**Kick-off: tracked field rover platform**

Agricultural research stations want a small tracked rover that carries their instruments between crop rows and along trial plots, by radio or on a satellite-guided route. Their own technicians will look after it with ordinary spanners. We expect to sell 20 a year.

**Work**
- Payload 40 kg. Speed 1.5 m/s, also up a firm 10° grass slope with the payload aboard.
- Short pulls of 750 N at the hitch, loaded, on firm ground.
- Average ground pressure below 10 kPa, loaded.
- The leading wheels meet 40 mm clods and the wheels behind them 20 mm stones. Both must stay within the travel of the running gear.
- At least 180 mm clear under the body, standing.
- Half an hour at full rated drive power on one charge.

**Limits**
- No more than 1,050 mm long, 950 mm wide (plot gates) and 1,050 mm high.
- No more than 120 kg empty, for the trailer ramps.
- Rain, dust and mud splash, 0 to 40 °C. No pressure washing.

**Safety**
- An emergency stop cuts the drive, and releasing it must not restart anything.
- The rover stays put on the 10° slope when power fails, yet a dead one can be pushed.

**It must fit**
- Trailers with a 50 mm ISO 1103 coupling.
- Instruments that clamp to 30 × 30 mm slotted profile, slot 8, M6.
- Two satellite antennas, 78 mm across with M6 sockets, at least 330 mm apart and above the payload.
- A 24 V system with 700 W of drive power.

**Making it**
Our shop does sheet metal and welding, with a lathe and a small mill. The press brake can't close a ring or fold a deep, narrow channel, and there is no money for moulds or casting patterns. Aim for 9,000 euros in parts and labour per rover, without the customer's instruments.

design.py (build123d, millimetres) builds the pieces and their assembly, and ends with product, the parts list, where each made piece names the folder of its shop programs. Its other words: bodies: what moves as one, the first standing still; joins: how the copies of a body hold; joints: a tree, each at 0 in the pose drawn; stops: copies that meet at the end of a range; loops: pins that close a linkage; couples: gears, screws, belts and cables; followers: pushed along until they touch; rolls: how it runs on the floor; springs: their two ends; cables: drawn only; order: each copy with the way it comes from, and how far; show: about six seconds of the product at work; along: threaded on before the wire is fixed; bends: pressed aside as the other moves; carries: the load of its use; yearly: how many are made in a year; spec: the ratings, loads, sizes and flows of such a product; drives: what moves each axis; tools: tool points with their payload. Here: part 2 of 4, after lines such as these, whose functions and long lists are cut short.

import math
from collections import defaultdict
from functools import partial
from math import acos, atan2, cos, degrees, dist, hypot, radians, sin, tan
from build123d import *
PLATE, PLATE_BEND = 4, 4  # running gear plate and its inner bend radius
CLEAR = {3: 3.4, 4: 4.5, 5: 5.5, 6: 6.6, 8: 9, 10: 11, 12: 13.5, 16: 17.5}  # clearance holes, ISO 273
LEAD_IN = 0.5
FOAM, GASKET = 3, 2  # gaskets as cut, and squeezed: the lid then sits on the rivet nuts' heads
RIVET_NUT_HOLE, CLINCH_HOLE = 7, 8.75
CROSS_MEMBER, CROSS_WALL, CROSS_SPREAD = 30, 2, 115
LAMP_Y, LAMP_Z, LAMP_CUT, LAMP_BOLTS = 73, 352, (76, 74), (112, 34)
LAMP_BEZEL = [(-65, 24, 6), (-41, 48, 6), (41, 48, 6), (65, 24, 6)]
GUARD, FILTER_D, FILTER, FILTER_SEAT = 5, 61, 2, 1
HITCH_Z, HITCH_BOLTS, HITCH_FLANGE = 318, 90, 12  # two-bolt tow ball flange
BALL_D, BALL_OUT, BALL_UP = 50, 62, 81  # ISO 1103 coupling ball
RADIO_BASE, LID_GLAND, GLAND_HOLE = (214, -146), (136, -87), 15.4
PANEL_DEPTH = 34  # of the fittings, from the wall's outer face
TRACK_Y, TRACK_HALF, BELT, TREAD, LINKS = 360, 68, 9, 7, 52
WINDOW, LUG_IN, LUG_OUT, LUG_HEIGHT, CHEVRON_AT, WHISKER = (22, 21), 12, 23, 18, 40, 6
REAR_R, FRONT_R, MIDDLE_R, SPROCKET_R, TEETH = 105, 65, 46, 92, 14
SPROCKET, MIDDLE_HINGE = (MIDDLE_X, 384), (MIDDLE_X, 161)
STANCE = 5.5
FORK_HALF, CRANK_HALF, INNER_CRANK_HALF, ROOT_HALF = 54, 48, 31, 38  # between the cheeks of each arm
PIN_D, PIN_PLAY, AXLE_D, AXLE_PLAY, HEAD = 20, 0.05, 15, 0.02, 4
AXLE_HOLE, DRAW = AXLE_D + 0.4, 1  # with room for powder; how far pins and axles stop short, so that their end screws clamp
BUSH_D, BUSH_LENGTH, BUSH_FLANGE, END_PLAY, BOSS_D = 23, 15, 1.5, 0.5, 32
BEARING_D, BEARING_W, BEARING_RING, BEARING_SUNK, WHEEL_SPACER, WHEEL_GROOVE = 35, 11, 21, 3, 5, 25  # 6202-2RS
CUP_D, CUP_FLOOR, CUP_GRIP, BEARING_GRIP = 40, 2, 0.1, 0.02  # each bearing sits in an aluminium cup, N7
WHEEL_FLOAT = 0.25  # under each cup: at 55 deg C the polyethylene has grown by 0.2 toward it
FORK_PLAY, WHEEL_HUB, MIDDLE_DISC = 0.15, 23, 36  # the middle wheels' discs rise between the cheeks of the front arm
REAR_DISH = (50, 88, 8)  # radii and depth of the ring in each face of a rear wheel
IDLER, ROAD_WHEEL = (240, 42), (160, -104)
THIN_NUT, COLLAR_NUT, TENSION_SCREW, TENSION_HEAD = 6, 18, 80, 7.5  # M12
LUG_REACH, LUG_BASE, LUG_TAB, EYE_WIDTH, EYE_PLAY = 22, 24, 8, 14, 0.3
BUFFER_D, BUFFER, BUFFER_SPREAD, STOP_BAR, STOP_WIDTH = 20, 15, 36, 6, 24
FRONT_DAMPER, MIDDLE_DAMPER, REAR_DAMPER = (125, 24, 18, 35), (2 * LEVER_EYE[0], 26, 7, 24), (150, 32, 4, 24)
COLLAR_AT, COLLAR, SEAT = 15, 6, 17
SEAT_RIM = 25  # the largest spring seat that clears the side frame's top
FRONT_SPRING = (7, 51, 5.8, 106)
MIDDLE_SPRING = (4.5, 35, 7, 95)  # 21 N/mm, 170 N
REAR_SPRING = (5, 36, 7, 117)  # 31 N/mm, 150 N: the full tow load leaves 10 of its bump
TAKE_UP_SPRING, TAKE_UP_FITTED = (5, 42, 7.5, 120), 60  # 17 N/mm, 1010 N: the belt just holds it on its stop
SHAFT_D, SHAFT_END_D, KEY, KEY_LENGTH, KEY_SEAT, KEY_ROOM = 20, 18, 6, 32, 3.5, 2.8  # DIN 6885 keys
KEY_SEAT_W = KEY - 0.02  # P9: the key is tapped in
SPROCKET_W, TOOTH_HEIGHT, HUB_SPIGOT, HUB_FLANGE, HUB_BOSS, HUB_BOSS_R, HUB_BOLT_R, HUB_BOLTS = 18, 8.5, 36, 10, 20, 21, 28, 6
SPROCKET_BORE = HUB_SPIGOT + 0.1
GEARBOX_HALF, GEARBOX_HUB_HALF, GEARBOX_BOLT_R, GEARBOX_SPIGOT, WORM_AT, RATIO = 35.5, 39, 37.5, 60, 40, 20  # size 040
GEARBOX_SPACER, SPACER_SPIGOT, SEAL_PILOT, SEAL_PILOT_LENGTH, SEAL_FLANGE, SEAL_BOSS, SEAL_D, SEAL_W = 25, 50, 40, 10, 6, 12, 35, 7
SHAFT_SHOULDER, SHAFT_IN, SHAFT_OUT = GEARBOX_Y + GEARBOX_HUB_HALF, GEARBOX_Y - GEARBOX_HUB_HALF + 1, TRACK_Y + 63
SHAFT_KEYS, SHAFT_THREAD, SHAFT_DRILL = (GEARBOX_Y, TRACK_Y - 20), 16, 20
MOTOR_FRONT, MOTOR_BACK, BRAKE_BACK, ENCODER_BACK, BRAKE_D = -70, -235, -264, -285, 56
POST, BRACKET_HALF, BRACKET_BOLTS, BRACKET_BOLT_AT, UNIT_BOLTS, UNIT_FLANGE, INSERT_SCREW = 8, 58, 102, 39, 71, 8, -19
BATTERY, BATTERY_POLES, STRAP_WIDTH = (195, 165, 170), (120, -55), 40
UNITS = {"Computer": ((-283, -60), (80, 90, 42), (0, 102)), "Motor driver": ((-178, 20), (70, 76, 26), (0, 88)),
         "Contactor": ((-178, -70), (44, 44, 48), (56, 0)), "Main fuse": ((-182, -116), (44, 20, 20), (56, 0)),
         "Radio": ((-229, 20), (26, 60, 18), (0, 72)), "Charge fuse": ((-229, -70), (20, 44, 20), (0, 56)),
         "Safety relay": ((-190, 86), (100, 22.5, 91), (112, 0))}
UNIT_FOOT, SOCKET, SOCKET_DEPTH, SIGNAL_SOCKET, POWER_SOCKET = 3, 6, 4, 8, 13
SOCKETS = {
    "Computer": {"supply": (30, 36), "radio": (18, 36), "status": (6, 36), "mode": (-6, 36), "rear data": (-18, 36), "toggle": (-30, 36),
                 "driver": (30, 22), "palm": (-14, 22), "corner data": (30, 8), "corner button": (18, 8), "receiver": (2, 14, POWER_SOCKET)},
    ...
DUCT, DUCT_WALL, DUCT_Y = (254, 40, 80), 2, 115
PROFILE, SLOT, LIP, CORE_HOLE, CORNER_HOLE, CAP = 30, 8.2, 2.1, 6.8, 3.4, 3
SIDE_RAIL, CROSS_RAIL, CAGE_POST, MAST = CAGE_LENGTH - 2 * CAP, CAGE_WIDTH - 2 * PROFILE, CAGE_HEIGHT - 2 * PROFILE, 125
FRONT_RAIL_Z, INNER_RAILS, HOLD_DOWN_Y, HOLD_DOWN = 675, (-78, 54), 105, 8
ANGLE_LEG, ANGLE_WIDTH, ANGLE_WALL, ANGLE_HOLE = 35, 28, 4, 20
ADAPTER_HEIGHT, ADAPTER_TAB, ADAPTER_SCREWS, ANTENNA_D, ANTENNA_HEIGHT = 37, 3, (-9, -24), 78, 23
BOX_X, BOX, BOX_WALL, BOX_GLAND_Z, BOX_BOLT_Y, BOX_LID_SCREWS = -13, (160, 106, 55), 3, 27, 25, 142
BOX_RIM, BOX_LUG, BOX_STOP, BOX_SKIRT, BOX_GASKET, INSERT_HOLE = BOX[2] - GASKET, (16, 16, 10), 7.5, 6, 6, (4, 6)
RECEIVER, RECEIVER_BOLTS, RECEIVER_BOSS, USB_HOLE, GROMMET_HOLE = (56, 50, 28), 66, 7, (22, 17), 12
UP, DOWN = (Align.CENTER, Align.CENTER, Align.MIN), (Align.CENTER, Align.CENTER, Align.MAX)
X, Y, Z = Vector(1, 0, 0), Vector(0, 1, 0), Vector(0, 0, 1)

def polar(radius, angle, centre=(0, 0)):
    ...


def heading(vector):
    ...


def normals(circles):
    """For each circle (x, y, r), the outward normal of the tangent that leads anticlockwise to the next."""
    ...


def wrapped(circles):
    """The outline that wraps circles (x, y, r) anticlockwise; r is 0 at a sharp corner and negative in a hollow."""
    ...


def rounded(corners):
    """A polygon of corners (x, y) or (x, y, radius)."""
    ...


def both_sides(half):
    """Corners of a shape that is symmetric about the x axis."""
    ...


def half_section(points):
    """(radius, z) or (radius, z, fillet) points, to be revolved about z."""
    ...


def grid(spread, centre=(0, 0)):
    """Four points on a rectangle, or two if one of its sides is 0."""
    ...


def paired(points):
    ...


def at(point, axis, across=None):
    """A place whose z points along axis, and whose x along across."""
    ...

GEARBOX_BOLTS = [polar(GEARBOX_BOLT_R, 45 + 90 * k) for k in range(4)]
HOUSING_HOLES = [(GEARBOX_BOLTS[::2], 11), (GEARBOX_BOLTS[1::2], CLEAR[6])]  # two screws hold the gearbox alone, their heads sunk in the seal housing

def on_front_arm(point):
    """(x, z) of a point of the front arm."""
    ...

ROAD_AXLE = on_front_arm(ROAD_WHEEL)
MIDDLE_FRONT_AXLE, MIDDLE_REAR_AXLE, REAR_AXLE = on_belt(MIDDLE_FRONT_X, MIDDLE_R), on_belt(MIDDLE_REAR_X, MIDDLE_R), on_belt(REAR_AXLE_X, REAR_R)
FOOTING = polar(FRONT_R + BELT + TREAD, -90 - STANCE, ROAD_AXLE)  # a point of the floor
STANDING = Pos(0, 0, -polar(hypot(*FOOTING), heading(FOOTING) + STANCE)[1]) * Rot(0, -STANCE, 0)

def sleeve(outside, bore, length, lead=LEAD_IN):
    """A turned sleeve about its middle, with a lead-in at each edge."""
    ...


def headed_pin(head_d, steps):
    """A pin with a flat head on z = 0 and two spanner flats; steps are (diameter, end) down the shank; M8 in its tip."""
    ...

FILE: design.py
def make_long_axle():
    return headed_pin(26, [(AXLE_D - AXLE_PLAY, 2 * (FORK_HALF + PLATE) - DRAW)])


def make_short_axle():
    return headed_pin(26, [(AXLE_D - AXLE_PLAY, 2 * (CRANK_HALF + PLATE) - DRAW)])


# ---------------------------------------------------------------- wheels, drive and track
def bearing_at(fork_half):
    """The inner face of a wheel's bearing."""
    return fork_half - WHEEL_SPACER - BEARING_SUNK - BEARING_W


def wheel(radius, fork_half, hub, disc=None, dish=None):
    """A spool whose two discs run beside the track's lugs; its bore keeps the bearing tube in line for the axle."""
    half, seat, shoulder = fork_half - WHEEL_SPACER, (CUP_D - CUP_GRIP) / 2, bearing_at(fork_half) - CUP_FLOOR - WHEEL_FLOAT
    bore = [(BEARING_RING / 2 + 0.5, shoulder), (seat, shoulder), (seat, half - LEAD_IN), (seat + LEAD_IN, half)]
    boss, face = ([(25, half), (25, disc)], disc) if disc else ([], half)
    with BuildPart() as spool:
        revolve(half_section(both_sides([*bore, *boss, (radius - 2, face), (radius, face - 2), (radius, WHEEL_GROOVE), (hub, WHEEL_GROOVE)])), Axis.Z)
        if dish:
            with BuildSketch(Plane.XY.offset(half), Plane.YX.offset(half)):
                Circle(dish[1])
                Circle(dish[0], mode=Mode.SUBTRACT)
            extrude(amount=-dish[2], mode=Mode.SUBTRACT)
    return spool.part


def make_rear_wheel():
    return wheel(REAR_R, FORK_HALF, 45, dish=REAR_DISH)


def make_front_wheel():
    return wheel(FRONT_R, FORK_HALF, WHEEL_HUB)


def make_middle_wheel():
    return wheel(MIDDLE_R, CRANK_HALF, WHEEL_HUB, MIDDLE_DISC)


def make_bearing_cup():  # pressed flush; its straight knurl stays keyed in the plastic when that warms and relaxes
    outside, seat, top = CUP_D / 2, (BEARING_D - BEARING_GRIP) / 2, BEARING_W + BEARING_SUNK
    with BuildPart() as cup:
        revolve(half_section([(14.5, 0), (14.5, LEAD_IN - CUP_FLOOR), (14.5 + LEAD_IN, -CUP_FLOOR), (outside - LEAD_IN, -CUP_FLOOR), (outside, LEAD_IN - CUP_FLOOR),
                              (outside, top - LEAD_IN), (outside - LEAD_IN, top), (seat + LEAD_IN, top), (seat, top - LEAD_IN), (seat, 0)]), Axis.Z)
    return cup.part


def make_long_bearing_tube():
    return sleeve(BEARING_RING, AXLE_D + 0.2, 2 * bearing_at(FORK_HALF))


def make_short_bearing_tube():
    return sleeve(BEARING_RING, AXLE_D + 0.2, 2 * bearing_at(CRANK_HALF))


def make_wheel_spacer():  # its pilot sits in the cup's mouth with running play: it stays in line for the axle, and keeps mud off the bearing
    bore, nose, pilot = AXLE_D / 2 + 0.1, BEARING_RING / 2, BEARING_D / 2 - 0.6
    flange, top = BEARING_SUNK + 0.5, BEARING_SUNK + WHEEL_SPACER - FORK_PLAY
    with BuildPart() as spacer:
        revolve(half_section([(bore, LEAD_IN), (bore + LEAD_IN, 0), (nose, 0), (nose, 1), (pilot - LEAD_IN, 1), (pilot, 1 + LEAD_IN), (pilot, flange), (19, flange),
                              (19, top - 1), (18, top), (bore + LEAD_IN, top), (bore, top - LEAD_IN)]), Axis.Z)
    return spacer.part


HUB_HOLES = [polar(HUB_BOLT_R, 360 * k / HUB_BOLTS) for k in range(HUB_BOLTS)]


def sprocket_outline():
    circles = []
    for k in range(TEETH):
        tooth, foot, tip = 90 + 360 * k / TEETH, SPROCKET_R + 3, SPROCKET_R + TOOTH_HEIGHT - 2
        circles += [(*polar(foot, tooth - 5.3), -3), (*polar(tip, tooth - 1.3), 2), (*polar(tip, tooth + 1.3), 2), (*polar(foot, tooth + 5.3), -3), (0, 0, SPROCKET_R)]
    return wrapped(circles)


def make_sprocket():
    with BuildPart() as sprocket:
        with BuildSketch():
            add(sprocket_outline())
            Circle(SPROCKET_BORE / 2, mode=Mode.SUBTRACT)
            with Locations(HUB_HOLES):
                Circle(CLEAR[6] / 2, mode=Mode.SUBTRACT)
        extrude(amount=SPROCKET_W / 2, both=True)
    return sprocket.part


HUB_BACK = -SPROCKET_W / 2 - HUB_FLANGE - HUB_BOSS
SET_SCREW_AT = HUB_BACK + HUB_BOSS / 2


def make_sprocket_hub():
    face, bore, spigot = SPROCKET_W / 2, SHAFT_D / 2, HUB_SPIGOT / 2
    with BuildPart() as hub:
        revolve(half_section([(bore, face - LEAD_IN), (bore + LEAD_IN, face), (spigot - LEAD_IN, face), (spigot, face - LEAD_IN), (spigot, -face), (36, -face),
                              (36, -face - HUB_FLANGE), (HUB_BOSS_R, -face - HUB_FLANGE), (HUB_BOSS_R, HUB_BACK + LEAD_IN), (HUB_BOSS_R - LEAD_IN, HUB_BACK),
                              (bore + LEAD_IN, HUB_BACK), (bore, HUB_BACK + LEAD_IN)]), Axis.Z)
        with Locations(HUB_HOLES):
            Cylinder(3, -2 * HUB_BACK, mode=Mode.SUBTRACT)
        Box(KEY, bore + KEY_ROOM, -2 * HUB_BACK, align=(Align.CENTER, Align.MIN, Align.CENTER), mode=Mode.SUBTRACT)
        with Locations(at((0, 0, SET_SCREW_AT), Y)):
            Cylinder(3, HUB_BOSS_R, align=UP, mode=Mode.SUBTRACT)
    return hub.part


def make_drive_shaft():
    """z is the distance from the rover's middle."""
    r, end = (SHAFT_D - AXLE_PLAY) / 2, (SHAFT_END_D - AXLE_PLAY) / 2
    with BuildPart() as shaft:
        revolve(half_section([(0, SHAFT_IN), (end - LEAD_IN, SHAFT_IN), (end, SHAFT_IN + LEAD_IN), (end, SHAFT_SHOULDER), (r, SHAFT_SHOULDER),
                              (r, SHAFT_OUT - 3), (r - 1.2, SHAFT_OUT), (0, SHAFT_OUT)]), Axis.Z)
        for z, d in zip(SHAFT_KEYS, (SHAFT_END_D, SHAFT_D)):
            with BuildSketch(Plane(origin=(0, d / 2 - KEY_SEAT, z), x_dir=Z, z_dir=Y)):
                SlotOverall(KEY_LENGTH, KEY_SEAT_W)
            extrude(amount=KEY, mode=Mode.SUBTRACT)
        with Locations((0, 0, SHAFT_IN)):
            Cylinder(3, SHAFT_THREAD, align=UP, mode=Mode.SUBTRACT)
            Cylinder(2.5, SHAFT_DRILL, align=UP, mode=Mode.SUBTRACT)
    return shaft.part


def make_seal_housing():  # its pilot reaches through the wall into the gearbox spacer, so the seal runs true to the shaft
    seat, pilot, tip = SEAL_D / 2, (SEAL_PILOT - PIN_PLAY) / 2, -SEAL_PILOT_LENGTH
    with BuildPart() as housing:
        revolve(half_section([(12, tip), (pilot - LEAD_IN, tip), (pilot, tip + LEAD_IN), (pilot, 0), (54, 0), (54, SEAL_FLANGE - 1), (53, SEAL_FLANGE), (25, SEAL_FLANGE),
                              (25, SEAL_BOSS), (seat + LEAD_IN, SEAL_BOSS), (seat, SEAL_BOSS - LEAD_IN), (seat, SEAL_BOSS - SEAL_W - 0.5), (12, SEAL_BOSS - SEAL_W - 0.5)]), Axis.Z)
        for places, d in HOUSING_HOLES:
            with Locations(places):
                Cylinder(d / 2, 2 * SEAL_BOSS, mode=Mode.SUBTRACT)
    return housing.part


def make_gearbox_spacer():  # takes the gearbox's spigot and the seal housing's pilot, and stands in the wall doubler
    seat, bore, spigot, tip = GEARBOX_SPIGOT / 2 + 0.05, SEAL_PILOT / 2, SPACER_SPIGOT / 2, PLATE - 0.5
    with BuildPart() as spacer:
        revolve(half_section([(seat + LEAD_IN, -GEARBOX_SPACER), (45 - LEAD_IN, -GEARBOX_SPACER), (45, LEAD_IN - GEARBOX_SPACER), (45, 0), (spigot, 0), (spigot, tip - LEAD_IN),
                              (spigot - LEAD_IN, tip), (bore + LEAD_IN, tip), (bore, tip - LEAD_IN), (bore, -6), (seat, -6), (seat, LEAD_IN - GEARBOX_SPACER)]), Axis.Z)
        with Locations(GEARBOX_BOLTS):
            Cylinder(CLEAR[6] / 2, GEARBOX_SPACER, align=DOWN, mode=Mode.SUBTRACT)
    return spacer.part


TRACK_WHEELS = [(*SPROCKET, SPROCKET_R), (*on_front_arm(IDLER), FRONT_R), (*ROAD_AXLE, FRONT_R), (*REAR_AXLE, REAR_R)]


def track_line(out):
    return [(x, z, r + out) for x, z, r in TRACK_WHEELS]


def track_stations(count):
    """Evenly spaced places on the belt's middle line, from the top of the sprocket: x runs forward along the belt, z outward."""
    circles = track_line(BELT / 2)
    leaving, runs = normals(circles), []
    for k, (x, z, r) in enumerate(circles):
        following = circles[(k + 1) % len(circles)]
        runs.append((r * radians((leaving[k] - leaving[k - 1]) % 360), (x, z), r, leaving[k - 1], True))
        runs.append((dist(polar(r, leaving[k], (x, z)), polar(following[2], leaving[k], following)), (x, z), r, leaving[k], False))
    loop, top, places = sum(run[0] for run in runs), circles[0][2] * radians((90 - leaving[-1]) % 360), []
    for i in range(count):
        along = (top + loop * i / count) % loop
        for length, centre, r, normal, curved in runs:
            if along <= length:
                normal += degrees(along / r) if curved else 0
                point = polar(0 if curved else along, normal + 90, polar(r, normal, centre))
                places.append(at((*point, 0), (*polar(1, normal), 0), (*polar(1, normal + 90), 0)))
                break
            along -= length
    return places


def make_track():
    stations = track_stations(2 * LINKS)
    with BuildPart() as chevrons:
        with BuildSketch(Plane.XY.offset(1)):
            with Locations(grid((0, 2 * CHEVRON_AT))):
                Polygon((14, -2), (14, 2), (-9, 25), (-13, 21), (6, 0), (-13, -21), (-9, -25), align=None)
        extrude(amount=BELT / 2 + TREAD - 1)
        with Locations([(x, side * CHEVRON_AT + y, BELT / 2 + TREAD) for side in (-1, 1) for x, y in ((10, 0), (-9, 21), (-9, -21))]):  # left by the mould's vents
            Cylinder(1.1, WHISKER, align=UP)
    with BuildPart() as lugs:
        for side in (-1, 1):
            for z, length, width in ((-1, 24, LUG_OUT - LUG_IN), (-BELT / 2 - LUG_HEIGHT, 10, 7)):
                with BuildSketch(Plane.XY.offset(z)):
                    with Locations((0, side * (LUG_IN + LUG_OUT) / 2)):
                        Rectangle(length, width)
            loft(ruled=True)
    with BuildPart() as track:
        extrude(wrapped(track_line(BELT)), TRACK_HALF, both=True)
        extrude(wrapped(track_line(BELT + 1)) - wrapped(track_line(BELT - 1.5)), LUG_IN + 1, both=True, mode=Mode.SUBTRACT)
        extrude(wrapped(track_line(0)), TRACK_HALF, both=True, mode=Mode.SUBTRACT)
        with Locations(stations[::2]):
            Box(*WINDOW, 2 * BELT, mode=Mode.SUBTRACT)
            add(chevrons.part)
        with Locations(stations[1::2]):
            add(lugs.part)
        with Locations(Pos(FOOTING) * Rot(0, 0, -STANCE)):  # the tread flattens on the floor
            Box(2000, 20, 200, align=(Align.CENTER, Align.MAX, Align.CENTER), mode=Mode.SUBTRACT)
    return track.part


def spring(sizes, length):
    wire, outside = sizes[:2]
    with BuildPart() as coil:
        Cylinder(outside / 2, length, align=UP)
        Hole(outside / 2 - wire)
    return coil.part


def fitted(damper):
    return damper[0] - SEAT - COLLAR_AT - COLLAR


def make_front_spring():
    return spring(FRONT_SPRING, fitted(FRONT_DAMPER))


def make_middle_spring():
    return spring(MIDDLE_SPRING, fitted(MIDDLE_DAMPER))


def make_rear_spring():
    return spring(REAR_SPRING, fitted(REAR_DAMPER))


def make_take_up_spring():
    return spring(TAKE_UP_SPRING, TAKE_UP_FITTED)


# ---------------------------------------------------------------- payload frame
def profile_corners():
    half = PROFILE / 2
    groove = [(half, -half, 2), (half, -SLOT / 2), (half - LIP, -SLOT / 2), (half - LIP, -8.25), (10.2, -8.25), (6, -4.05),
              (6, 4.05), (10.2, 8.25), (half - LIP, 8.25), (half - LIP, SLOT / 2), (half, SLOT / 2)]
    return [(*polar(hypot(*p[:2]), heading(p) + 90 * k), *p[2:]) for k in range(4) for p in groove]


CORNER_HOLES = grid((23, 23))


def profile(length, holes=()):
    with BuildPart() as rail:
        with BuildSketch():
            add(rounded(profile_corners()))
            Circle(CORE_HOLE / 2, mode=Mode.SUBTRACT)
            with Locations(CORNER_HOLES):
                Circle(CORNER_HOLE / 2, mode=Mode.SUBTRACT)
        extrude(amount=length / 2, both=True)
        for z in holes:
            with Locations(at((0, 0, z), X)):
                Cylinder(CLEAR[6] / 2, PROFILE, mode=Mode.SUBTRACT)
    return rail.part


def make_side_rail():
    return profile(SIDE_RAIL)


def make_cross_rail():
    return profile(CROSS_RAIL)


def make_inner_rail():
    return profile(CROSS_RAIL, (-HOLD_DOWN_Y, HOLD_DOWN_Y))


def make_post():
    return profile(CAGE_POST)


def make_mast():
    return profile(MAST)


def make_hold_down():
    with BuildPart() as block:
        with BuildSketch():
            RectangleRounded(PROFILE, PROFILE, 3)
            Circle(CLEAR[6] / 2, mode=Mode.SUBTRACT)
        extrude(amount=HOLD_DOWN)
    return block.part


def make_antenna_adapter():
    """Stands on the mast's end, with a tab down its front and its rear."""
    half = PROFILE / 2 + 0.2
    with BuildPart() as adapter:
        with BuildSketch():
            RectangleRounded(PROFILE + 2, PROFILE + 2, 2)
        extrude(amount=6)
        revolve(half_section([(0, 6), (12.5, 6), (12.5, ADAPTER_HEIGHT - 6, 2), (21.5, ADAPTER_HEIGHT - 6), (21.5, ADAPTER_HEIGHT), (0, ADAPTER_HEIGHT)]), Axis.Z)
        with Locations([(x, y, 6) for x, y in grid((2 * half + ADAPTER_TAB - 0.2, 0))]):
            Box(ADAPTER_TAB + 0.2, 9, 38, align=DOWN)
        with Locations([at((0, 0, z), X) for z in ADAPTER_SCREWS]):
            Cylinder(CLEAR[3] / 2, 2 * PROFILE, mode=Mode.SUBTRACT)
        Cylinder(6.5, ADAPTER_HEIGHT - 6, align=UP, mode=Mode.SUBTRACT)  # the antenna's screw goes up through it
        Hole(CLEAR[6] / 2)
    return adapter.part


BOX_GLANDS = [at((0, side * BOX[1] / 2, BOX_GLAND_Z), Y * side, X) for side in (-1, 1)] + [at((BOX[0] / 2, 0, BOX_GLAND_Z), X, Y)]
BOX_BOLTS = paired([(x - BOX_X, BOX_BOLT_Y) for x in INNER_RAILS])
BOX_SCREWS = grid((BOX_LID_SCREWS, 0))


def make_receiver_box():
    with BuildPart() as box:
        with BuildSketch():
            RectangleRounded(*BOX[:2], 5)
        extrude(amount=BOX_RIM)
        with BuildSketch(Plane.XY.offset(BOX_WALL)):
            RectangleRounded(BOX[0] - 2 * BOX_WALL, BOX[1] - 2 * BOX_WALL, 2)
        extrude(amount=BOX[2], mode=Mode.SUBTRACT)
        with Locations([(x, y, BOX_RIM) for x, y in BOX_SCREWS]):  # lugs for the lid's inserts, with stops that set the gasket's squeeze
            Box(*BOX_LUG, align=DOWN)
            Cylinder(BOX_STOP / 2, GASKET, align=UP)
        with Locations([(x, y, BOX[2]) for x, y in BOX_SCREWS]):
            Cylinder(INSERT_HOLE[0] / 2, INSERT_HOLE[1], align=DOWN, mode=Mode.SUBTRACT)
        with Locations([(x, y, RECEIVER_BOSS) for x, y in grid((RECEIVER_BOLTS, 0))]):
            Cylinder(5, RECEIVER_BOSS, align=DOWN)
            Cylinder(INSERT_HOLE[0] / 2, INSERT_HOLE[1], align=DOWN, mode=Mode.SUBTRACT)
        with Locations(BOX_GLANDS):
            Cylinder(GLAND_HOLE / 2, BOX_WALL, align=DOWN, mode=Mode.SUBTRACT)
        with Locations(at((BOX[0] / 2, *USB_HOLE), X)):
            Cylinder(GROMMET_HOLE / 2, BOX_WALL, align=DOWN, mode=Mode.SUBTRACT)
        with Locations(BOX_BOLTS):
            Cylinder(CLEAR[6] / 2, BOX_WALL, align=UP, mode=Mode.SUBTRACT)
        with Locations((INNER_RAILS[0] - BOX_X, 0)):  # drains into the rail's slot, at the low end
            Cylinder(1, BOX_WALL, align=UP, mode=Mode.SUBTRACT)
    return box.part


def make_receiver_gasket():
    with BuildPart() as foam:
        with BuildSketch():
            RectangleRounded(*BOX[:2], 5)
            RectangleRounded(BOX[0] - 2 * BOX_GASKET, BOX[1] - 2 * BOX_GASKET, 2, mode=Mode.SUBTRACT)
            with Locations(BOX_SCREWS):
                Rectangle(*BOX_LUG[:2])
                Circle(BOX_STOP / 2 + 0.25, mode=Mode.SUBTRACT)
        extrude(amount=FOAM)
    return foam.part


def make_receiver_lid():
    with BuildPart() as lid:
        with BuildSketch(Plane.XY.offset(-BOX_SKIRT)):
            RectangleRounded(BOX[0] + 6, BOX[1] + 6, 8)
        extrude(amount=BOX_SKIRT + BOX_WALL)
        fillet(lid.edges().group_by(Axis.Z)[-1], 1.5)
        with BuildSketch():
            RectangleRounded(BOX[0] + 1, BOX[1] + 1, 5.5)
        extrude(amount=-BOX_SKIRT, mode=Mode.SUBTRACT)
        with Locations(BOX_SCREWS):
            Hole(CLEAR[3] / 2)
    return lid.part


# ---------------------------------------------------------------- standard parts
CAP_HEADS = {3: (5.5, 2.5), 4: (7, 3), 5: (8.5, 4), 6: (10, 5), 8: (13, 6), 10: (16, 8), 16: (24, 14)}  # ISO 4762: head, key
LOCK_NUTS = {4: (7, 3.2, 5), 8: (13, 6.8, 9.2), 16: (24, 14.8, 19.6)}  # flats, hexagon, height


def turned(points):
    with BuildPart() as part:
        revolve(half_section(points), Axis.Z)
    return part.part


def ring(bore, outside, height):
    return turned([(bore / 2, 0), (outside / 2, 0), (outside / 2, height), (bore / 2, height)])


def keyed_screw(d, length, head, key):
    """head: its outline from the rim of the bearing face up to the top."""
    with BuildPart() as screw:
        revolve(half_section([(0, -length), (d / 2 - 0.4, -length), (d / 2, 0.4 - length), (d / 2, 0), *head, (0, head[-1][1])]), Axis.Z)
        with BuildSketch(Plane.XY.offset(head[-1][1])):
            RegularPolygon(key / 2, 6, major_radius=False)
        extrude(amount=-0.55 * head[-1][1], mode=Mode.SUBTRACT)
    return screw.part


def cap_screw(d, length):
    head, key = CAP_HEADS[d]
    return keyed_screw(d, length, [(head / 2, 0), (head / 2, 0.9 * d), (0.45 * head, d)], key)


def button_screw(d, length):
    return keyed_screw(d, length, [(0.95 * d, 0), (0.95 * d, 0.1 * d), (0.75 * d, 0.4 * d), (0.45 * d, 0.55 * d)], CAP_HEADS[d][1] - 0.5)


def nut(d, flats, hexagon, height=0):
    with BuildPart() as part:
        with BuildSketch():
            RegularPolygon(flats / 2, 6, major_radius=False)
        extrude(amount=hexagon)
        if height:
            Cylinder(0.47 * flats, height, align=UP)
        Hole(d / 2)
    return part.part


def make_tension_screw():
    with BuildPart() as bolt:
        with BuildSketch():
            RegularPolygon(9, 6, major_radius=False)
        extrude(amount=TENSION_HEAD)
        Cylinder(6, TENSION_SCREW, align=DOWN)
    return bolt.part


def make_tension_nut():
    with BuildPart() as part:
        add(nut(12, 18, COLLAR_NUT))
        add(ring(12, 25, 4))
    return part.part


def set_screw(d, length):
    with BuildPart() as screw:
        Cylinder(d / 2, length, align=DOWN)
        with BuildSketch():
            RegularPolygon(d / 4, 6, major_radius=False)
        extrude(amount=-d / 2, mode=Mode.SUBTRACT)
    return screw.part


def make_rivet_nut():
    body = RIVET_NUT_HOLE / 2  # setting swells it to its hole
    return turned([(2.8, GASKET), (5, GASKET), (5, 0), (body, 0), (body, -17), (0, -17), (0, -15), (2.5, -15), (2.5, -5), (2.8, -5)])


def make_clinch_nut():
    return turned([(3, 4), (5.5, 4), (5.5, 0), (CLINCH_HOLE / 2, 0), (CLINCH_HOLE / 2, -0.9), (3, -0.9)])


def make_bush():
    r, b = BUSH_D / 2, PIN_D / 2
    return turned([(b, BUSH_FLANGE), (15, BUSH_FLANGE), (15, 0), (r, 0), (r, 1.2 - BUSH_LENGTH), (r - 0.4, -BUSH_LENGTH), (b, -BUSH_LENGTH)])


def make_shaft_seal():
    """Its back, with the second lip, lies on z = 0."""
    lip = SHAFT_D / 2 - 0.01
    return turned([(lip, 0), (SEAL_D / 2, 0), (SEAL_D / 2, SEAL_W), (SEAL_D / 2 - 1.5, SEAL_W), (SEAL_D / 2 - 1.5, 1.5), (SHAFT_D / 2 + 2.5, 1.5),
                   (SHAFT_D / 2 + 2.5, 6), (SHAFT_D / 2 + 1, 6), (lip, 5), (lip, 4.5), (SHAFT_D / 2 + 1.2, 1.5), (lip, 0.4)])


def make_grommet():
    bore, groove = 1.5, GROMMET_HOLE / 2
    return turned([(bore, 5), (3, 5), (groove + 2, 1.5), (groove + 2, 0), (groove, 0), (groove, -BOX_WALL), (groove + 1, -BOX_WALL), (groove - 1, -BOX_WALL - 2), (bore, -BOX_WALL - 2)])


def make_buffer_stud():
    return turned([(0, 2), (BUFFER_D / 2, 2), (BUFFER_D / 2, 0), (3, 0), (3, -18), (0, -18)])

def make_buffer():
    return turned([(0, 2), (BUFFER_D / 2, 2), (BUFFER_D / 2, BUFFER, 1), (0, BUFFER)])


def make_cable_duct():
    length, width, height = DUCT
    with BuildPart() as duct:
        Box(*DUCT, align=UP)
        with Locations((0, 0, DUCT_WALL)):
            Box(length, width - 2 * DUCT_WALL, height - 2 * DUCT_WALL, align=UP, mode=Mode.SUBTRACT)
            Box(length, width / 2, height, align=UP, mode=Mode.SUBTRACT)
        with Locations((0, 0, height)):
            with GridLocations(25, 0, 9, 1):  # leads are pushed in between its fingers
                Box(8, width, height - 16, align=DOWN, mode=Mode.SUBTRACT)
        with Locations(grid((2 * CROSS_SPREAD, 0))):
            Hole(CLEAR[5] / 2)
    return duct.part


def make_key():
    with BuildPart() as key:
        with BuildSketch():
            SlotOverall(KEY_LENGTH, KEY)
        extrude(amount=KEY)
    return key.part


def hammer_nut(d):
    with BuildPart() as part:
        with BuildSketch(Plane.YZ):
            Polygon((-8, 0), (-8, -2.4), (-6.2, -4.2), (6.2, -4.2), (8, -2.4), (8, 0), align=None)
        extrude(amount=3.9, both=True)
        Box(7.8, 7.8, 1.6, align=UP)
        Hole(d / 2)
    return part.part


def make_angle_bracket():
    with BuildPart() as bracket:
        with BuildSketch(Plane.XZ):
            Polygon((0, 0), (ANGLE_LEG, 0), (ANGLE_LEG, ANGLE_WALL + 1), (ANGLE_WALL + 1, ANGLE_LEG), (0, ANGLE_LEG), align=None)
        extrude(amount=ANGLE_WIDTH / 2, both=True)
        with Locations((ANGLE_WALL, 0, ANGLE_WALL)):
            Box(ANGLE_LEG, ANGLE_WIDTH - 5, ANGLE_LEG, align=(Align.MIN, Align.CENTER, Align.MIN), mode=Mode.SUBTRACT)
        with BuildSketch(Plane((ANGLE_HOLE, 0, 0), X, Z), Plane((0, 0, ANGLE_HOLE), Z, X)):
            SlotOverall(10, CLEAR[6])
        extrude(amount=ANGLE_WALL, mode=Mode.SUBTRACT)
    return bracket.part


def make_end_cap():
    with BuildPart() as cap:
        with BuildSketch():
            RectangleRounded(PROFILE, PROFILE, 2)
        extrude(amount=CAP)
        chamfer(cap.edges().group_by(Axis.Z)[-1], 0.6)
        Cylinder(CORE_HOLE / 2 + 0.04, 8, align=DOWN)
    return cap.part


# ---------------------------------------------------------------- bought units
def damper_end(z, way):
    with BuildPart() as end:
        with BuildSketch(Plane.YZ):
            add(wrapped([(0, z, 9), *((hand * way * 7, z + way * 16, 0) for hand in (1, -1))]))
            with Locations((0, z)):
                Circle(4.05, mode=Mode.SUBTRACT)
        extrude(amount=EYE_WIDTH / 2, both=True)
    return end.part


def damper_body(length, bump, droop, barrel):
    """Its eye lies on the origin, along x; the barrel is threaded for the collar."""
    end = length - SEAT - bump
    with BuildPart() as body:
        revolve(half_section([(0, 14), (barrel / 2, 14), (barrel / 2, end), (5.05, end), (5.05, end - 4), (8, end - 4), (8, 20), (0, 20)]), Axis.Z)
        add(damper_end(0, 1))
    return body.part


def damper_rod(damper, coil):
    length, bump, droop, _ = damper
    piston, seat, rim = length - SEAT - bump - 4 - droop, length - SEAT, min(coil[1] / 2 + 1, SEAT_RIM)
    with BuildPart() as rod:
        revolve(half_section([(0, piston - 5), (7.95, piston - 5), (7.95, piston), (5, piston), (5, seat), (rim, seat), (rim, seat + 2), (12, seat + 5), (0, seat + 5)]), Axis.Z)
        add(damper_end(length, -1))
    return rod.part


def spring_collar(damper, coil):
    with BuildPart() as collar:
        add(ring(damper[3], coil[1] + 4, COLLAR))
        with PolarLocations(coil[1] / 2 + 3, 10):
            Cylinder(2.5, COLLAR, align=UP, mode=Mode.SUBTRACT)
    return collar.part


def make_bearing_housing():
    with BuildPart() as housing:
        with BuildSketch():
            add(wrapped([(UNIT_BOLTS / 2, 0, 9.5), (0, 0, 27.5), (-UNIT_BOLTS / 2, 0, 9.5), (0, 0, 27.5)]))
            with Locations(grid((UNIT_BOLTS, 0))):
                Circle(5, mode=Mode.SUBTRACT)
        extrude(amount=-UNIT_FLANGE)
        revolve(half_section([(0, -15), (26, -15, 3), (26, 0), (23.5, 0), (23.5, 7, 2), (0, 7)]), Axis.Z)
        Hole(19.5)
    return housing.part


def make_bearing_insert():
    with BuildPart() as insert:
        add(turned([(SHAFT_D / 2, INSERT_SCREW - 4), (15, INSERT_SCREW - 4), (15, -13), (19.45, -13), (19.45, 4), (14, 4), (14, 6.5), (SHAFT_D / 2, 6.5)]))
        with Locations(at((0, 0, INSERT_SCREW), Y)):
            Cylinder(2.5, 15, align=UP, mode=Mode.SUBTRACT)
    return insert.part


WORM = at((0, WORM_AT, 0), X, Y)


def make_gearbox_case():
    with BuildPart() as case:
        with BuildSketch():
            add(rounded([(-50, -50, 8), (50, -50, 8), (50, 71, 8), (-50, 71, 8)]))
        extrude(amount=GEARBOX_HALF, both=True)
        Cylinder(GEARBOX_SPIGOT / 2, 2 * GEARBOX_HALF + 5)
        with Locations([(0, 71, z) for z in range(-24, 25, 12)]):  # cooling ribs
            Box(80, 8, 6, mode=Mode.SUBTRACT)
        with Locations(WORM):
            add(turned([(0, MOTOR_FRONT), (45, MOTOR_FRONT), (45, MOTOR_FRONT + 8), (28, MOTOR_FRONT + 8), (28, -45), (0, -45)]))
            add(turned([(0, MOTOR_FRONT), (6.05, MOTOR_FRONT), (6.05, -26), (13, -26), (13, 26), (6.05, 26), (6.05, 41), (0, 41)]), mode=Mode.SUBTRACT)
        Cylinder(33, 24.2, mode=Mode.SUBTRACT)
        Hole(15.05)
        with Locations([(x, y, side * GEARBOX_HALF) for x, y in GEARBOX_BOLTS for side in (-1, 1)]):
            Cylinder(3, 32, mode=Mode.SUBTRACT)
    return case.part


def make_gearbox_wheel():  # worm wheel on its hollow hub
    with BuildPart() as hub:
        Cylinder(15, 2 * GEARBOX_HUB_HALF)
        Cylinder(WORM_AT - 10, 24)
        Hole(SHAFT_END_D / 2)
        Box(KEY, SHAFT_END_D / 2 + KEY_ROOM, 2 * GEARBOX_HUB_HALF, align=(Align.CENTER, Align.MIN, Align.CENTER), mode=Mode.SUBTRACT)
    return hub.part


def make_motor_stator():
    front, back = MOTOR_FRONT, MOTOR_BACK
    with BuildPart() as stator:
        revolve(half_section([(6.05, front), (45, front), (45, front - 10), (50, front - 10), (50, back, 5), (6.05, back), (6.05, back + 10), (42, back + 10),
                              (42, back + 45), (32, back + 45), (32, front - 25), (42, front - 25), (42, front - 14), (6.05, front - 14)]), Axis.Z)
    return stator.part


def make_motor_rotor():  # armature, commutator and worm on one shaft
    front, back = MOTOR_FRONT, MOTOR_BACK
    return turned([(0, 40.9), (6, 40.9), (6, 22), (9.5, 22), (9.5, -22), (6, -22), (6, front - 22), (31, front - 22), (31, back + 42), (15, back + 42), (15, back + 10.1),
                   (6, back + 10.1), (6, BRAKE_BACK - 12), (0, BRAKE_BACK - 12)])


def make_motor_brake():  # a 20:1 worm runs back; closed by its springs, this holds 21 N m, where a loaded rover on 10 deg needs 12
    with BuildPart() as brake:
        revolve(half_section([(6.05, BRAKE_BACK), (BRAKE_D / 2, BRAKE_BACK, 2), (BRAKE_D / 2, MOTOR_BACK), (6.05, MOTOR_BACK)]), Axis.Z)
        with Locations(at((BRAKE_D / 2 - 2, 0, (MOTOR_BACK + BRAKE_BACK) / 2), X)):  # latching hand release: a dead rover can be pushed
            add(turned([(0, 0), (3, 0), (3, 16), (6, 18), (6, 30, 2), (0, 30)]))
    return brake.part


def make_motor_encoder():
    return turned([(0, ENCODER_BACK), (26, ENCODER_BACK, 3), (26, BRAKE_BACK), (7, BRAKE_BACK), (7, BRAKE_BACK - 14), (0, BRAKE_BACK - 14)])


def make_battery():
    with BuildPart() as battery:
        with BuildSketch():
            RectangleRounded(*BATTERY[:2], 6)
        extrude(amount=BATTERY[2])
        with Locations([(x, y, BATTERY[2]) for x, y in grid((BATTERY_POLES[0], 0), (0, BATTERY_POLES[1]))]):
            Box(18, 18, 16, align=UP)
    return battery.part


def cased_unit(size, spread, sockets=(), fins=0, screw=4):
    """A bought case with a foot for two screws; its sockets face up."""
    with BuildPart() as unit:
        with BuildSketch():
            RectangleRounded(*size[:2], 3)
        extrude(amount=size[2])
        with BuildSketch():
            RectangleRounded(spread[0] + 10 if spread[0] else size[0], spread[1] + 10 if spread[1] else size[1], 3)
            with Locations(grid(spread)):
                Circle(CLEAR[screw] / 2, mode=Mode.SUBTRACT)
        extrude(amount=UNIT_FOOT)
        if fins:
            with Locations((0, -size[1] / 4, size[2])):
                with GridLocations(6, 0, fins, 1):
                    Box(3, size[1] / 2, 8, align=DOWN, mode=Mode.SUBTRACT)
        for x, y, *large in sockets:
            side = large[0] if large else SIGNAL_SOCKET
            with Locations((x, y, size[2] + SOCKET)):
                Box(side, side, SOCKET, align=DOWN)
                Box(side - 2, side - 2, SOCKET_DEPTH, align=DOWN, mode=Mode.SUBTRACT)
    return unit.part


def deck_unit(name, fins=0):
    return cased_unit(*UNITS[name][1:], SOCKETS[name].values(), fins)


def make_lamp():
    with BuildPart() as lamp:
        with BuildSketch():
            add(rounded(both_sides(LAMP_BEZEL)))
            with Locations(grid(LAMP_BOLTS)):
                Circle(CLEAR[4] / 2, mode=Mode.SUBTRACT)
        extrude(amount=4)
        with BuildSketch():
            add(rounded(both_sides([(-46, 34, 4), (-37, 44, 4), (37, 44, 4), (46, 34, 4)])))
        extrude(amount=10)
        with BuildSketch():
            RectangleRounded(LAMP_CUT[0] - 2, LAMP_CUT[1] - 2, 5)
        extrude(amount=-50)
        with Locations([(x, 0, -50) for x in (-27, -18, -9, 9, 18, 27)]):  # cooling fins
            Box(4, 80, 22, align=UP, mode=Mode.SUBTRACT)
        with Locations((0, 0, 10)):
            Box(56, 56, 10, align=DOWN, mode=Mode.SUBTRACT)
            with GridLocations(74, 32, 2, 3):  # the bezel's own screws
                Cylinder(2.8, 1.5, align=UP)
                Cylinder(1.2, 1.5, align=UP, mode=Mode.SUBTRACT)
    return lamp.part


def make_lamp_reflector():
    with BuildPart() as reflector:
        Box(56, 56, 7, align=UP)
        with Locations((0, 0, 7)):
            with GridLocations(13.5, 38, 4, 2):
                Cone(2, 6.4, 6, align=DOWN, mode=Mode.SUBTRACT)
            Box(50, 14, 4, align=DOWN, mode=Mode.SUBTRACT)
    return reflector.part


def make_fan_guard():
    with BuildPart() as guard:
        with BuildSketch():
            RectangleRounded(FAN_S + 4, FAN_S + 4, 4)
            Circle(FAN_BORE / 2, mode=Mode.SUBTRACT)
            for angle in (45, -45):
                Rectangle(FAN_BORE + 1, 2.5, rotation=angle)
            with Locations(grid((FAN_P, FAN_P))):
                Circle(CLEAR[4] / 2, mode=Mode.SUBTRACT)
        extrude(amount=GUARD)
        with Locations((0, 0, FILTER_SEAT)):
            Cylinder(FILTER_D / 2, GUARD, align=UP, mode=Mode.SUBTRACT)
    return guard.part


def make_fan_grille():  # clips into the guard, so the mat is changed from outside
    with BuildPart() as grille:
        with BuildSketch(Plane.XY.offset(GUARD)):
            Circle(FILTER_D / 2)
            for r in (28.5, 22.5, 16.5, 10.5):
                Circle(r, mode=Mode.SUBTRACT)
                Circle(r - 4.5)
            for angle in (45, -45):
                Rectangle(FAN_BORE + 1, 2.5, rotation=angle)
        extrude(amount=FILTER_SEAT + FILTER - GUARD)
    return grille.part


def make_tow_ball():
    knee = 30
    with BuildPart() as hitch:
        with BuildSketch():
            RectangleRounded(HITCH_BOLTS + 36, 52, 14)
            with Locations(grid((HITCH_BOLTS, 0))):
                Circle(CLEAR[16] / 2, mode=Mode.SUBTRACT)
        extrude(amount=HITCH_FLANGE)
        Cylinder(21, BALL_OUT - knee, align=UP)
        with BuildSketch(Plane.XZ):  # the web that blends flange and neck
            add(rounded([(-29, 0), (29, 0), (29, HITCH_FLANGE), (18, BALL_OUT - 16, 6), (-18, BALL_OUT - 16, 6), (-29, HITCH_FLANGE)]))
        extrude(amount=15, both=True)
        with BuildSketch(Plane.XY.offset(BALL_OUT - knee)):
            Circle(21)
        revolve(axis=Axis((0, knee, BALL_OUT - knee), -X), revolution_arc=90)
        with Locations(at((0, 0, BALL_OUT), Y)):
            add(turned([(0, knee), (21, knee), (14.5, knee + 16, 10), (14.5, BALL_UP), (0, BALL_UP)]))
        with Locations(at((0, BALL_UP, BALL_OUT), Y)):
            Sphere(BALL_D / 2, arc_size2=69, align=None)
    return hitch.part


def panel_fitting(d, face, grip=None):
    """A threaded body behind the panel and a turned face in front; grip (x, y, z, size) is a key, lever or strap."""
    with BuildPart() as fitting:
        revolve(half_section([(0, -PANEL_DEPTH), (d / 2 - 1, -PANEL_DEPTH), (d / 2 - 1, -14), (d / 2, -14), (d / 2, 0), *face, (0, face[-1][1])]), Axis.Z)
        if grip:
            with Locations(grip[:3]):
                Box(*grip[3], align=UP)
    return fitting.part


def make_charging_insert():
    with BuildPart() as insert:
        add(turned([(0, 9), (13.5, 9), (13.5, 24, 1.5), (11, 24), (11, 22), (0, 22)]))
        with Locations((0, 0, 11)):
            with PolarLocations(14, 16):
                Box(2, 2, 11, align=UP, mode=Mode.SUBTRACT)
        with Locations((0, 0, 22)):  # its contacts lie deep in their holes
            with PolarLocations(7, 6):
                Cylinder(2, 8, align=DOWN, mode=Mode.SUBTRACT)
    return insert.part


def make_switch_key():
    """The key in its lock, with the spare one hanging on their ring."""
    eye, hoop, wire, hole = 39, 9, 0.8, 2.5
    with BuildSketch() as blank:
        add(rounded(both_sides([(-31, 3), (-21, 3), (-16, 10, 3), (5, 10, 8)])))
        Circle(hole, mode=Mode.SUBTRACT)
    hang = hole - wire + 0.2
    with BuildPart() as keys:
        for plane in (Plane((0, 0, eye), Z, X), Plane((0, -2 * (hoop + hang), eye), Y, X)):
            extrude(plane * blank.sketch, 1, both=True)
        with Locations((0, -2 * (hoop + hang) - 31, eye)):
            Box(2, 16, 6, align=(Align.CENTER, Align.MAX, Align.CENTER))
        with Locations((0, -hoop - hang, eye)):
            Torus(hoop, wire)
    return keys.part


def make_isolator_lever():
    with BuildPart() as lever:
        with BuildSketch(Plane.XY.offset(6)):
            RectangleRounded(20, 9, 2)
        extrude(amount=44)
        with Locations((0, 0, 6)):
            Cylinder(4, 16, align=DOWN)
    return lever.part


def make_antenna():
    with BuildPart() as antenna:
        revolve(half_section([(3, 0), (ANTENNA_D / 2 - 8, 0, 8), (ANTENNA_D / 2 + 1, 8, 9), (ANTENNA_D / 2 - 3, ANTENNA_HEIGHT - 3, 9), (14, ANTENNA_HEIGHT, 40),
                              (0, ANTENNA_HEIGHT), (0, 12), (3, 12)]), Axis.Z)
        with Locations(at((ANTENNA_D / 2 - 4, 0, 9), X)):
            Cylinder(4, 11, align=UP)
    return antenna.part


def make_usb_plug():
    with BuildPart() as plug:
        with BuildSketch():
            RectangleRounded(22, 16, 3)
        extrude(amount=8)
        with Locations((16, 0, 4)):
            Box(12, 12, 4.5)
    return plug.part


# ---------------------------------------------------------------- catalogue units: fan, emergency stop, cable gland
FAN_S = 60  # side of the square frame
FAN_T = 25  # depth of the frame
FAN_P = 50  # pitch of the four screw holes
FAN_HOLE = 4.3  # screw hole
FAN_FL = 4  # thickness of each of the two flanges
FAN_BORE = 57  # air duct's inner diameter
FAN_HUB = 31  # rotor hub's diameter
FAN_BLADES = 7  # blades
FAN_ARMS = 3  # struts that hold the motor
FAN_ARM = 3  # depth of the struts
FAN_WIRE = 1.2  # lead's outer diameter


def make_fan_frame():
    with BuildPart() as frame:
        with BuildSketch(Plane.XY, Plane.XY.offset(FAN_T - FAN_FL)):
            RectangleRounded(FAN_S, FAN_S, (FAN_S - FAN_P) * 0.42)
        extrude(amount=FAN_FL)
        with Locations((0, 0, FAN_T / 2)):
            Cylinder(FAN_S / 2 - 0.2, FAN_T)
            Cylinder(FAN_BORE / 2, FAN_T, mode=Mode.SUBTRACT)
        with Locations((0, 0, FAN_ARM / 2)):
            Cylinder(FAN_HUB / 2, FAN_ARM)  # motor's base, with the circuit board inside
        reach = (FAN_BORE + 1 - FAN_HUB) / 2 + 1
        for k in range(FAN_ARMS):
            with Locations(Location((0, 0, 0), (0, 0, 360 / FAN_ARMS * k - 90)) * Location((FAN_HUB / 2 - 1 + reach / 2, 0, FAN_ARM / 2))):
                Box(reach, 2 * FAN_WIRE + 1.4, FAN_ARM)
        with Locations(*[(x, y, FAN_T / 2) for x in (-FAN_P / 2, FAN_P / 2) for y in (-FAN_P / 2, FAN_P / 2)]):
            Cylinder(FAN_HOLE / 2, FAN_T, mode=Mode.SUBTRACT)
        with Locations((0, -FAN_HUB / 2 + 1 - FAN_S / 2, FAN_WIRE / 2)):
            Box(2 * FAN_WIRE + 0.1, FAN_S, FAN_WIRE + 0.1, mode=Mode.SUBTRACT)  # the leads' channel, out through the flange
    return frame.part


def make_fan_rotor():
    low, high = FAN_ARM + 0.4, FAN_T - 0.5
    tall, tip = high - low - 0.8, FAN_BORE / 2 - 0.012 * FAN_S - 0.1
    with BuildPart() as blade:
        for r, lean in ((FAN_HUB / 2 - 0.6, 48), (tip + 2, 28)):
            c, s = math.cos(math.radians(lean)), math.sin(math.radians(lean))
            half = tall / s / 2 * 0.94
            with BuildSketch(Plane((r, 0, (low + high) / 2), (0, c, s), (1, 0, 0))):
                with BuildLine():
                    ThreePointArc((-half, 0), (0, half * 0.14 + 0.5 + FAN_S / 150), (half, 0))
                    ThreePointArc((half, 0), (0, half * 0.14), (-half, 0))
                make_face()
        loft()
        with Locations((0, 0, (low + high) / 2)):
            Cylinder(tip, high - low, mode=Mode.INTERSECT)
    with BuildPart() as rotor:
        with Locations((0, 0, (low + high) / 2)):
            Cylinder(FAN_HUB / 2, high - low)
        fillet(rotor.edges().group_by(Axis.Z)[-1], FAN_HUB * 0.04)
        for k in range(FAN_BLADES):
            add(blade.part.rotate(Axis.Z, 360 / FAN_BLADES * k))
    return rotor.part


def make_fan_leads():
    start, end = -FAN_HUB / 2 + 0.9, -FAN_S / 2 - 12  # the first 12 mm of about 300
    with BuildPart() as leads:
        with Locations(*[Location((x, (start + end) / 2, FAN_WIRE / 2), (90, 0, 0)) for x in (-FAN_WIRE / 2, FAN_WIRE / 2)]):
            Cylinder(FAN_WIRE / 2 - 0.02, start - end)
    return leads.part


EMERGENCY_STOP_D = 16  # threaded body in the hole
EMERGENCY_STOP_COLLAR = 20  # collar diameter
EMERGENCY_STOP_COLLAR_H = 5  # collar height
EMERGENCY_STOP_HEAD = 30  # mushroom head diameter
EMERGENCY_STOP_HEAD_H = 14  # head height
EMERGENCY_STOP_RISE = 27  # head's top above the panel, without a key
EMERGENCY_STOP_TRAVEL = 4  # travel to the latch
EMERGENCY_STOP_KEY_D = 0  # lock barrel in the head, 0 for twist release
EMERGENCY_STOP_PANEL = 2  # panel thickness that it is drawn for
EMERGENCY_STOP_MAX_PANEL = 3.5  # thickest panel
EMERGENCY_STOP_NUT = 20  # fixing ring diameter
EMERGENCY_STOP_NUT_H = 4  # fixing ring height
EMERGENCY_STOP_DEEP = 28  # depth behind the panel's front, without solder tabs
EMERGENCY_STOP_BLOCK_W = 8.8  # width of one contact block
EMERGENCY_STOP_BLOCK_L = 17.8  # length of the contact blocks
EMERGENCY_STOP_BLOCKS = 2  # contact blocks side by side
EMERGENCY_STOP_SCREW = 0  # head of a terminal screw, turned from behind (0: solder tabs)
EMERGENCY_STOP_TERM_W = 2.8  # solder tab's width (0: screw terminals)
EMERGENCY_STOP_TERM_T = 0.5  # solder tab's thickness
EMERGENCY_STOP_TERM_L = 6  # solder tab's length


def make_emergency_stop_body():
    with BuildPart() as body:
        Cylinder(EMERGENCY_STOP_COLLAR / 2, EMERGENCY_STOP_COLLAR_H, align=(Align.CENTER, Align.CENTER, Align.MIN))
        fillet(body.edges().group_by(Axis.Z)[-1], 1.2)
        Cylinder(EMERGENCY_STOP_D / 2, EMERGENCY_STOP_MAX_PANEL + EMERGENCY_STOP_NUT_H + 2, rotation=(180, 0, 0), align=(Align.CENTER, Align.CENTER, Align.MIN))
        with Locations((0, 0, EMERGENCY_STOP_COLLAR_H)):
            Cylinder(0.41 * EMERGENCY_STOP_D + 0.15, 2 * EMERGENCY_STOP_TRAVEL + 2, mode=Mode.SUBTRACT)  # the head's stem slides here
    return body.part


def make_emergency_stop_head():
    with BuildPart() as head:
        with Locations((0, 0, EMERGENCY_STOP_RISE - EMERGENCY_STOP_HEAD_H / 2)):
            Cylinder(EMERGENCY_STOP_HEAD / 2, EMERGENCY_STOP_HEAD_H)
        fillet(head.edges().group_by(Axis.Z)[-1], 0.5 * EMERGENCY_STOP_HEAD_H)
        fillet(head.edges().group_by(Axis.Z)[0], 1.5)
        with Locations((0, 0, EMERGENCY_STOP_COLLAR_H - 0.8)):
            Cylinder(0.41 * EMERGENCY_STOP_D, EMERGENCY_STOP_RISE - EMERGENCY_STOP_COLLAR_H - 2, align=(Align.CENTER, Align.CENTER, Align.MIN))
        if EMERGENCY_STOP_KEY_D:
            with Locations((0, 0, EMERGENCY_STOP_RISE - 1)):
                Cylinder(EMERGENCY_STOP_KEY_D / 2, 5, align=(Align.CENTER, Align.CENTER, Align.MIN))
            with Locations((0, 0, EMERGENCY_STOP_RISE + 4)):
                Box(2, 0.55 * EMERGENCY_STOP_KEY_D, 6, mode=Mode.SUBTRACT)  # keyway
        else:
            with BuildSketch(Plane.XY.offset(EMERGENCY_STOP_RISE)):  # arrows that show the way to turn
                for a in (0, 120, 240):
                    SlotArc(CenterArc((0, 0), 0.19 * EMERGENCY_STOP_HEAD, a, 60), 0.035 * EMERGENCY_STOP_HEAD)
                    with Locations(Location((0.19 * EMERGENCY_STOP_HEAD * math.cos(math.radians(a)), 0.19 * EMERGENCY_STOP_HEAD * math.sin(math.radians(a)), 0), (0, 0, a + 30))):
                        RegularPolygon(0.07 * EMERGENCY_STOP_HEAD, 3)
            extrude(amount=-0.7, mode=Mode.SUBTRACT)
    return head.part


def make_emergency_stop_nut():
    with BuildPart() as nut:
        with Locations((0, 0, -EMERGENCY_STOP_PANEL - EMERGENCY_STOP_NUT_H / 2)):
            Cylinder(EMERGENCY_STOP_NUT / 2, EMERGENCY_STOP_NUT_H)
            with PolarLocations(EMERGENCY_STOP_NUT / 2, 12):
                Cylinder(0.05 * EMERGENCY_STOP_NUT, EMERGENCY_STOP_NUT_H, mode=Mode.SUBTRACT)
            Cylinder(EMERGENCY_STOP_D / 2, EMERGENCY_STOP_NUT_H, mode=Mode.SUBTRACT)
    return nut.part


def make_emergency_stop_contacts():
    top = -EMERGENCY_STOP_MAX_PANEL - EMERGENCY_STOP_NUT_H - 2
    with BuildPart() as contacts:
        with Locations((0, 0, top - 3)):
            Box(EMERGENCY_STOP_COLLAR, EMERGENCY_STOP_COLLAR, 6)  # coupling on the body's end
        fillet(contacts.edges().filter_by(Axis.Z), 2)
        with Locations((0, 0, (top - 6 - EMERGENCY_STOP_DEEP) / 2)):
            with GridLocations(EMERGENCY_STOP_BLOCK_W, 0, EMERGENCY_STOP_BLOCKS, 1):
                Box(EMERGENCY_STOP_BLOCK_W - 0.3, EMERGENCY_STOP_BLOCK_L, EMERGENCY_STOP_DEEP + top - 6)
        if EMERGENCY_STOP_SCREW:
            with GridLocations(EMERGENCY_STOP_BLOCK_W, EMERGENCY_STOP_BLOCK_L, EMERGENCY_STOP_BLOCKS, 2):
                with Locations((0, 0, 8 - EMERGENCY_STOP_DEEP)):
                    Box(4.5, 12, 4.5, mode=Mode.SUBTRACT)  # the wire goes in at the block's end
            with GridLocations(EMERGENCY_STOP_BLOCK_W, EMERGENCY_STOP_BLOCK_L - 10, EMERGENCY_STOP_BLOCKS, 2):
                with Locations((0, 0, -EMERGENCY_STOP_DEEP)):
                    Cylinder(EMERGENCY_STOP_SCREW / 2 + 0.5, 6, mode=Mode.SUBTRACT)
                with Locations((0, 0, 2.2 - EMERGENCY_STOP_DEEP)):
                    Cylinder(EMERGENCY_STOP_SCREW / 2, 2.4)  # terminal screw, sunk
                with Locations((0, 0, 1 - EMERGENCY_STOP_DEEP)):
                    Box(EMERGENCY_STOP_SCREW, 1, 1.6, mode=Mode.SUBTRACT)
        else:
            with Locations((0, 0, -EMERGENCY_STOP_DEEP - EMERGENCY_STOP_TERM_L / 2)):
                with GridLocations(EMERGENCY_STOP_BLOCK_W, EMERGENCY_STOP_BLOCK_L - 1.6 * EMERGENCY_STOP_TERM_W, EMERGENCY_STOP_BLOCKS, 2):
                    Box(EMERGENCY_STOP_TERM_W, EMERGENCY_STOP_TERM_T, EMERGENCY_STOP_TERM_L)
    return contacts.part


CABLE_GLAND_D = 15.2  # entry thread, major diameter
CABLE_GLAND_TL = 8  # length of the entry thread, from the hexagon
CABLE_GLAND_RING = 1  # sealing ring under the hexagon, squeezed
CABLE_GLAND_S = 19  # spanner size of body and dome nut
CABLE_GLAND_H = 23  # height above the panel, tightened
CABLE_GLAND_HEX = 5.5  # top of the body's hexagon above the panel
CABLE_GLAND_NECK = 15.5  # neck inside the dome nut
CABLE_GLAND_SEAL = 11.8  # outside of the seal
CABLE_GLAND_CMAX = 8  # thickest cable
CABLE_GLAND_NS = 22  # spanner size of the locknut
CABLE_GLAND_NT = 5  # thickness of the locknut
CABLE_GLAND_PANEL = 2  # panel between sealing ring and locknut, as drawn


def cable_gland_helper(s, z, h):
    with BuildPart() as hexagon:
        with Locations((0, 0, z)):
            Cylinder(0.578 * s, h, align=(Align.CENTER, Align.CENTER, Align.MIN))
        chamfer(hexagon.faces().sort_by(Axis.Z)[-1].edges(), 0.05 * s)
        with BuildSketch(Plane.XY.offset(z)):
            RegularPolygon(s / 2, 6, major_radius=False)
        extrude(amount=h, mode=Mode.INTERSECT)
    return hexagon.part


def make_cable_gland_body():
    r, top, end = CABLE_GLAND_D / 2, 0.66 * CABLE_GLAND_H, CABLE_GLAND_RING - CABLE_GLAND_TL
    with BuildPart() as body:
        add(cable_gland_helper(CABLE_GLAND_S, CABLE_GLAND_RING, CABLE_GLAND_HEX - CABLE_GLAND_RING))
        with BuildSketch(Plane.XZ):  # entry thread below, neck for the dome nut above
            Polygon((0, end), (r - 0.7, end), (r, end + 0.7), (r, CABLE_GLAND_RING + 0.5), (CABLE_GLAND_NECK / 2, CABLE_GLAND_RING + 0.5), (CABLE_GLAND_NECK / 2, top), (0, top), align=None)
        revolve(axis=Axis.Z)
        with BuildSketch(Plane.XZ):  # cable bore, and the pocket of the seal
            Polygon((0, -CABLE_GLAND_TL - 1), (CABLE_GLAND_CMAX / 2 + 0.4, -CABLE_GLAND_TL - 1), (CABLE_GLAND_CMAX / 2 + 0.4, CABLE_GLAND_HEX), (CABLE_GLAND_SEAL / 2, CABLE_GLAND_HEX), (CABLE_GLAND_SEAL / 2, top + 1), (0, top + 1), align=None)
        revolve(axis=Axis.Z, mode=Mode.SUBTRACT)
    return body.part


def make_cable_gland_seal():
    with BuildPart() as seal:
        with BuildSketch(Plane.XZ):
            Polygon((CABLE_GLAND_CMAX / 2, CABLE_GLAND_HEX), (CABLE_GLAND_SEAL / 2 - 0.05, CABLE_GLAND_HEX), (CABLE_GLAND_SEAL / 2 - 0.05, 0.7 * CABLE_GLAND_H), (CABLE_GLAND_CMAX / 2 + 0.6, 0.93 * CABLE_GLAND_H), (CABLE_GLAND_CMAX / 2, 0.93 * CABLE_GLAND_H), align=None)
        revolve(axis=Axis.Z)
        with BuildSketch():  # the sealing ring under the hexagon
            Circle(CABLE_GLAND_S / 2)
            Circle(CABLE_GLAND_D / 2 + 0.1, mode=Mode.SUBTRACT)
        extrude(amount=CABLE_GLAND_RING)
    return seal.part


def make_cable_gland_dome_nut():
    low, mouth = CABLE_GLAND_HEX + 1, CABLE_GLAND_CMAX / 2 + 0.7
    with BuildPart() as nut:
        add(cable_gland_helper(CABLE_GLAND_S, low, 0.64 * CABLE_GLAND_H - low))
        with BuildSketch(Plane.XZ):  # the rounded dome
            with BuildLine():
                Polyline((0, low), (0.48 * CABLE_GLAND_S, low), (0.48 * CABLE_GLAND_S, 0.7 * CABLE_GLAND_H))
                RadiusArc((0.48 * CABLE_GLAND_S, 0.7 * CABLE_GLAND_H), (mouth + 0.5, CABLE_GLAND_H), -0.42 * CABLE_GLAND_S)
                Polyline((mouth + 0.5, CABLE_GLAND_H), (0, CABLE_GLAND_H), (0, low))
            make_face()
        revolve(axis=Axis.Z)
        with BuildSketch(Plane.XZ):  # thread, then the cone that squeezes the seal
            Polygon((0, low - 1), (CABLE_GLAND_NECK / 2 + 0.05, low - 1), (CABLE_GLAND_NECK / 2 + 0.05, 0.67 * CABLE_GLAND_H), (CABLE_GLAND_SEAL / 2, 0.7 * CABLE_GLAND_H + 0.1), (mouth, 0.93 * CABLE_GLAND_H), (mouth, CABLE_GLAND_H + 1), (0, CABLE_GLAND_H + 1), align=None)
        revolve(axis=Axis.Z, mode=Mode.SUBTRACT)
    return nut.part


def make_cable_gland_locknut():
    with BuildPart() as nut:
        add(cable_gland_helper(CABLE_GLAND_NS, CABLE_GLAND_PANEL, CABLE_GLAND_NT), rotation=(180, 0, 0))
        Cylinder(CABLE_GLAND_D / 2 + 0.05, 4 * CABLE_GLAND_H, mode=Mode.SUBTRACT)
    return nut.part


# ---------------------------------------------------------------- putting it together
PLACES, BODIES = defaultdict(list), defaultdict(list)
JOINS, JOINTS, STOPS, LOOPS, COUPLES, FOLLOWERS, BENDS, SPRINGS, DRIVES = ([] for _ in range(9))


def stood(point):
    """Where a point of the hull lies over the floor."""
    return (STANDING * Pos(point)).position


def tipped(way):
    return Vector(way).rotate(Axis.Y, -STANCE)


def fit(piece, place, body="hull"):
    """Adds a copy of a piece to a body, and gives its name."""
    PLACES[piece].append(place)
    BODIES[body].append(f"{piece}-{len(PLACES[piece])}")
    return BODIES[body][-1]


def put(copies, *moves):
    """A step of the order; moves lead from the copies' place outward."""
    step = {"put": [copies] if isinstance(copies, str) else list(copies)}
    if len(moves) == 1:
        step.update({"from": tipped(moves[0].normalized()), "travel": moves[0].length})
    elif moves:
        step["path"] = [tipped(move) for move in moves]
    return step


def group(name, steps, *moves):
    return [{"group": name, "steps": steps}, put("@" + name, *moves)]


def axis_of(place):
    return Plane(place).z_dir


def slip(piece, places, travel, body="hull", then=()):
    """Copies that go on along their own z, in one step."""
    return put([fit(piece, place, body) for place in places], axis_of(places[0]) * travel, *then)


def join(how, first, *others):
    JOINS.extend([first, other, how] for other in others)


def pressed(step, into, how="press"):
    join(how, into, *step["put"])
    return step


def lift(place, z):
    return place * Pos(0, 0, z)


def flip(place):
    return place * Rot(180, 0, 0)
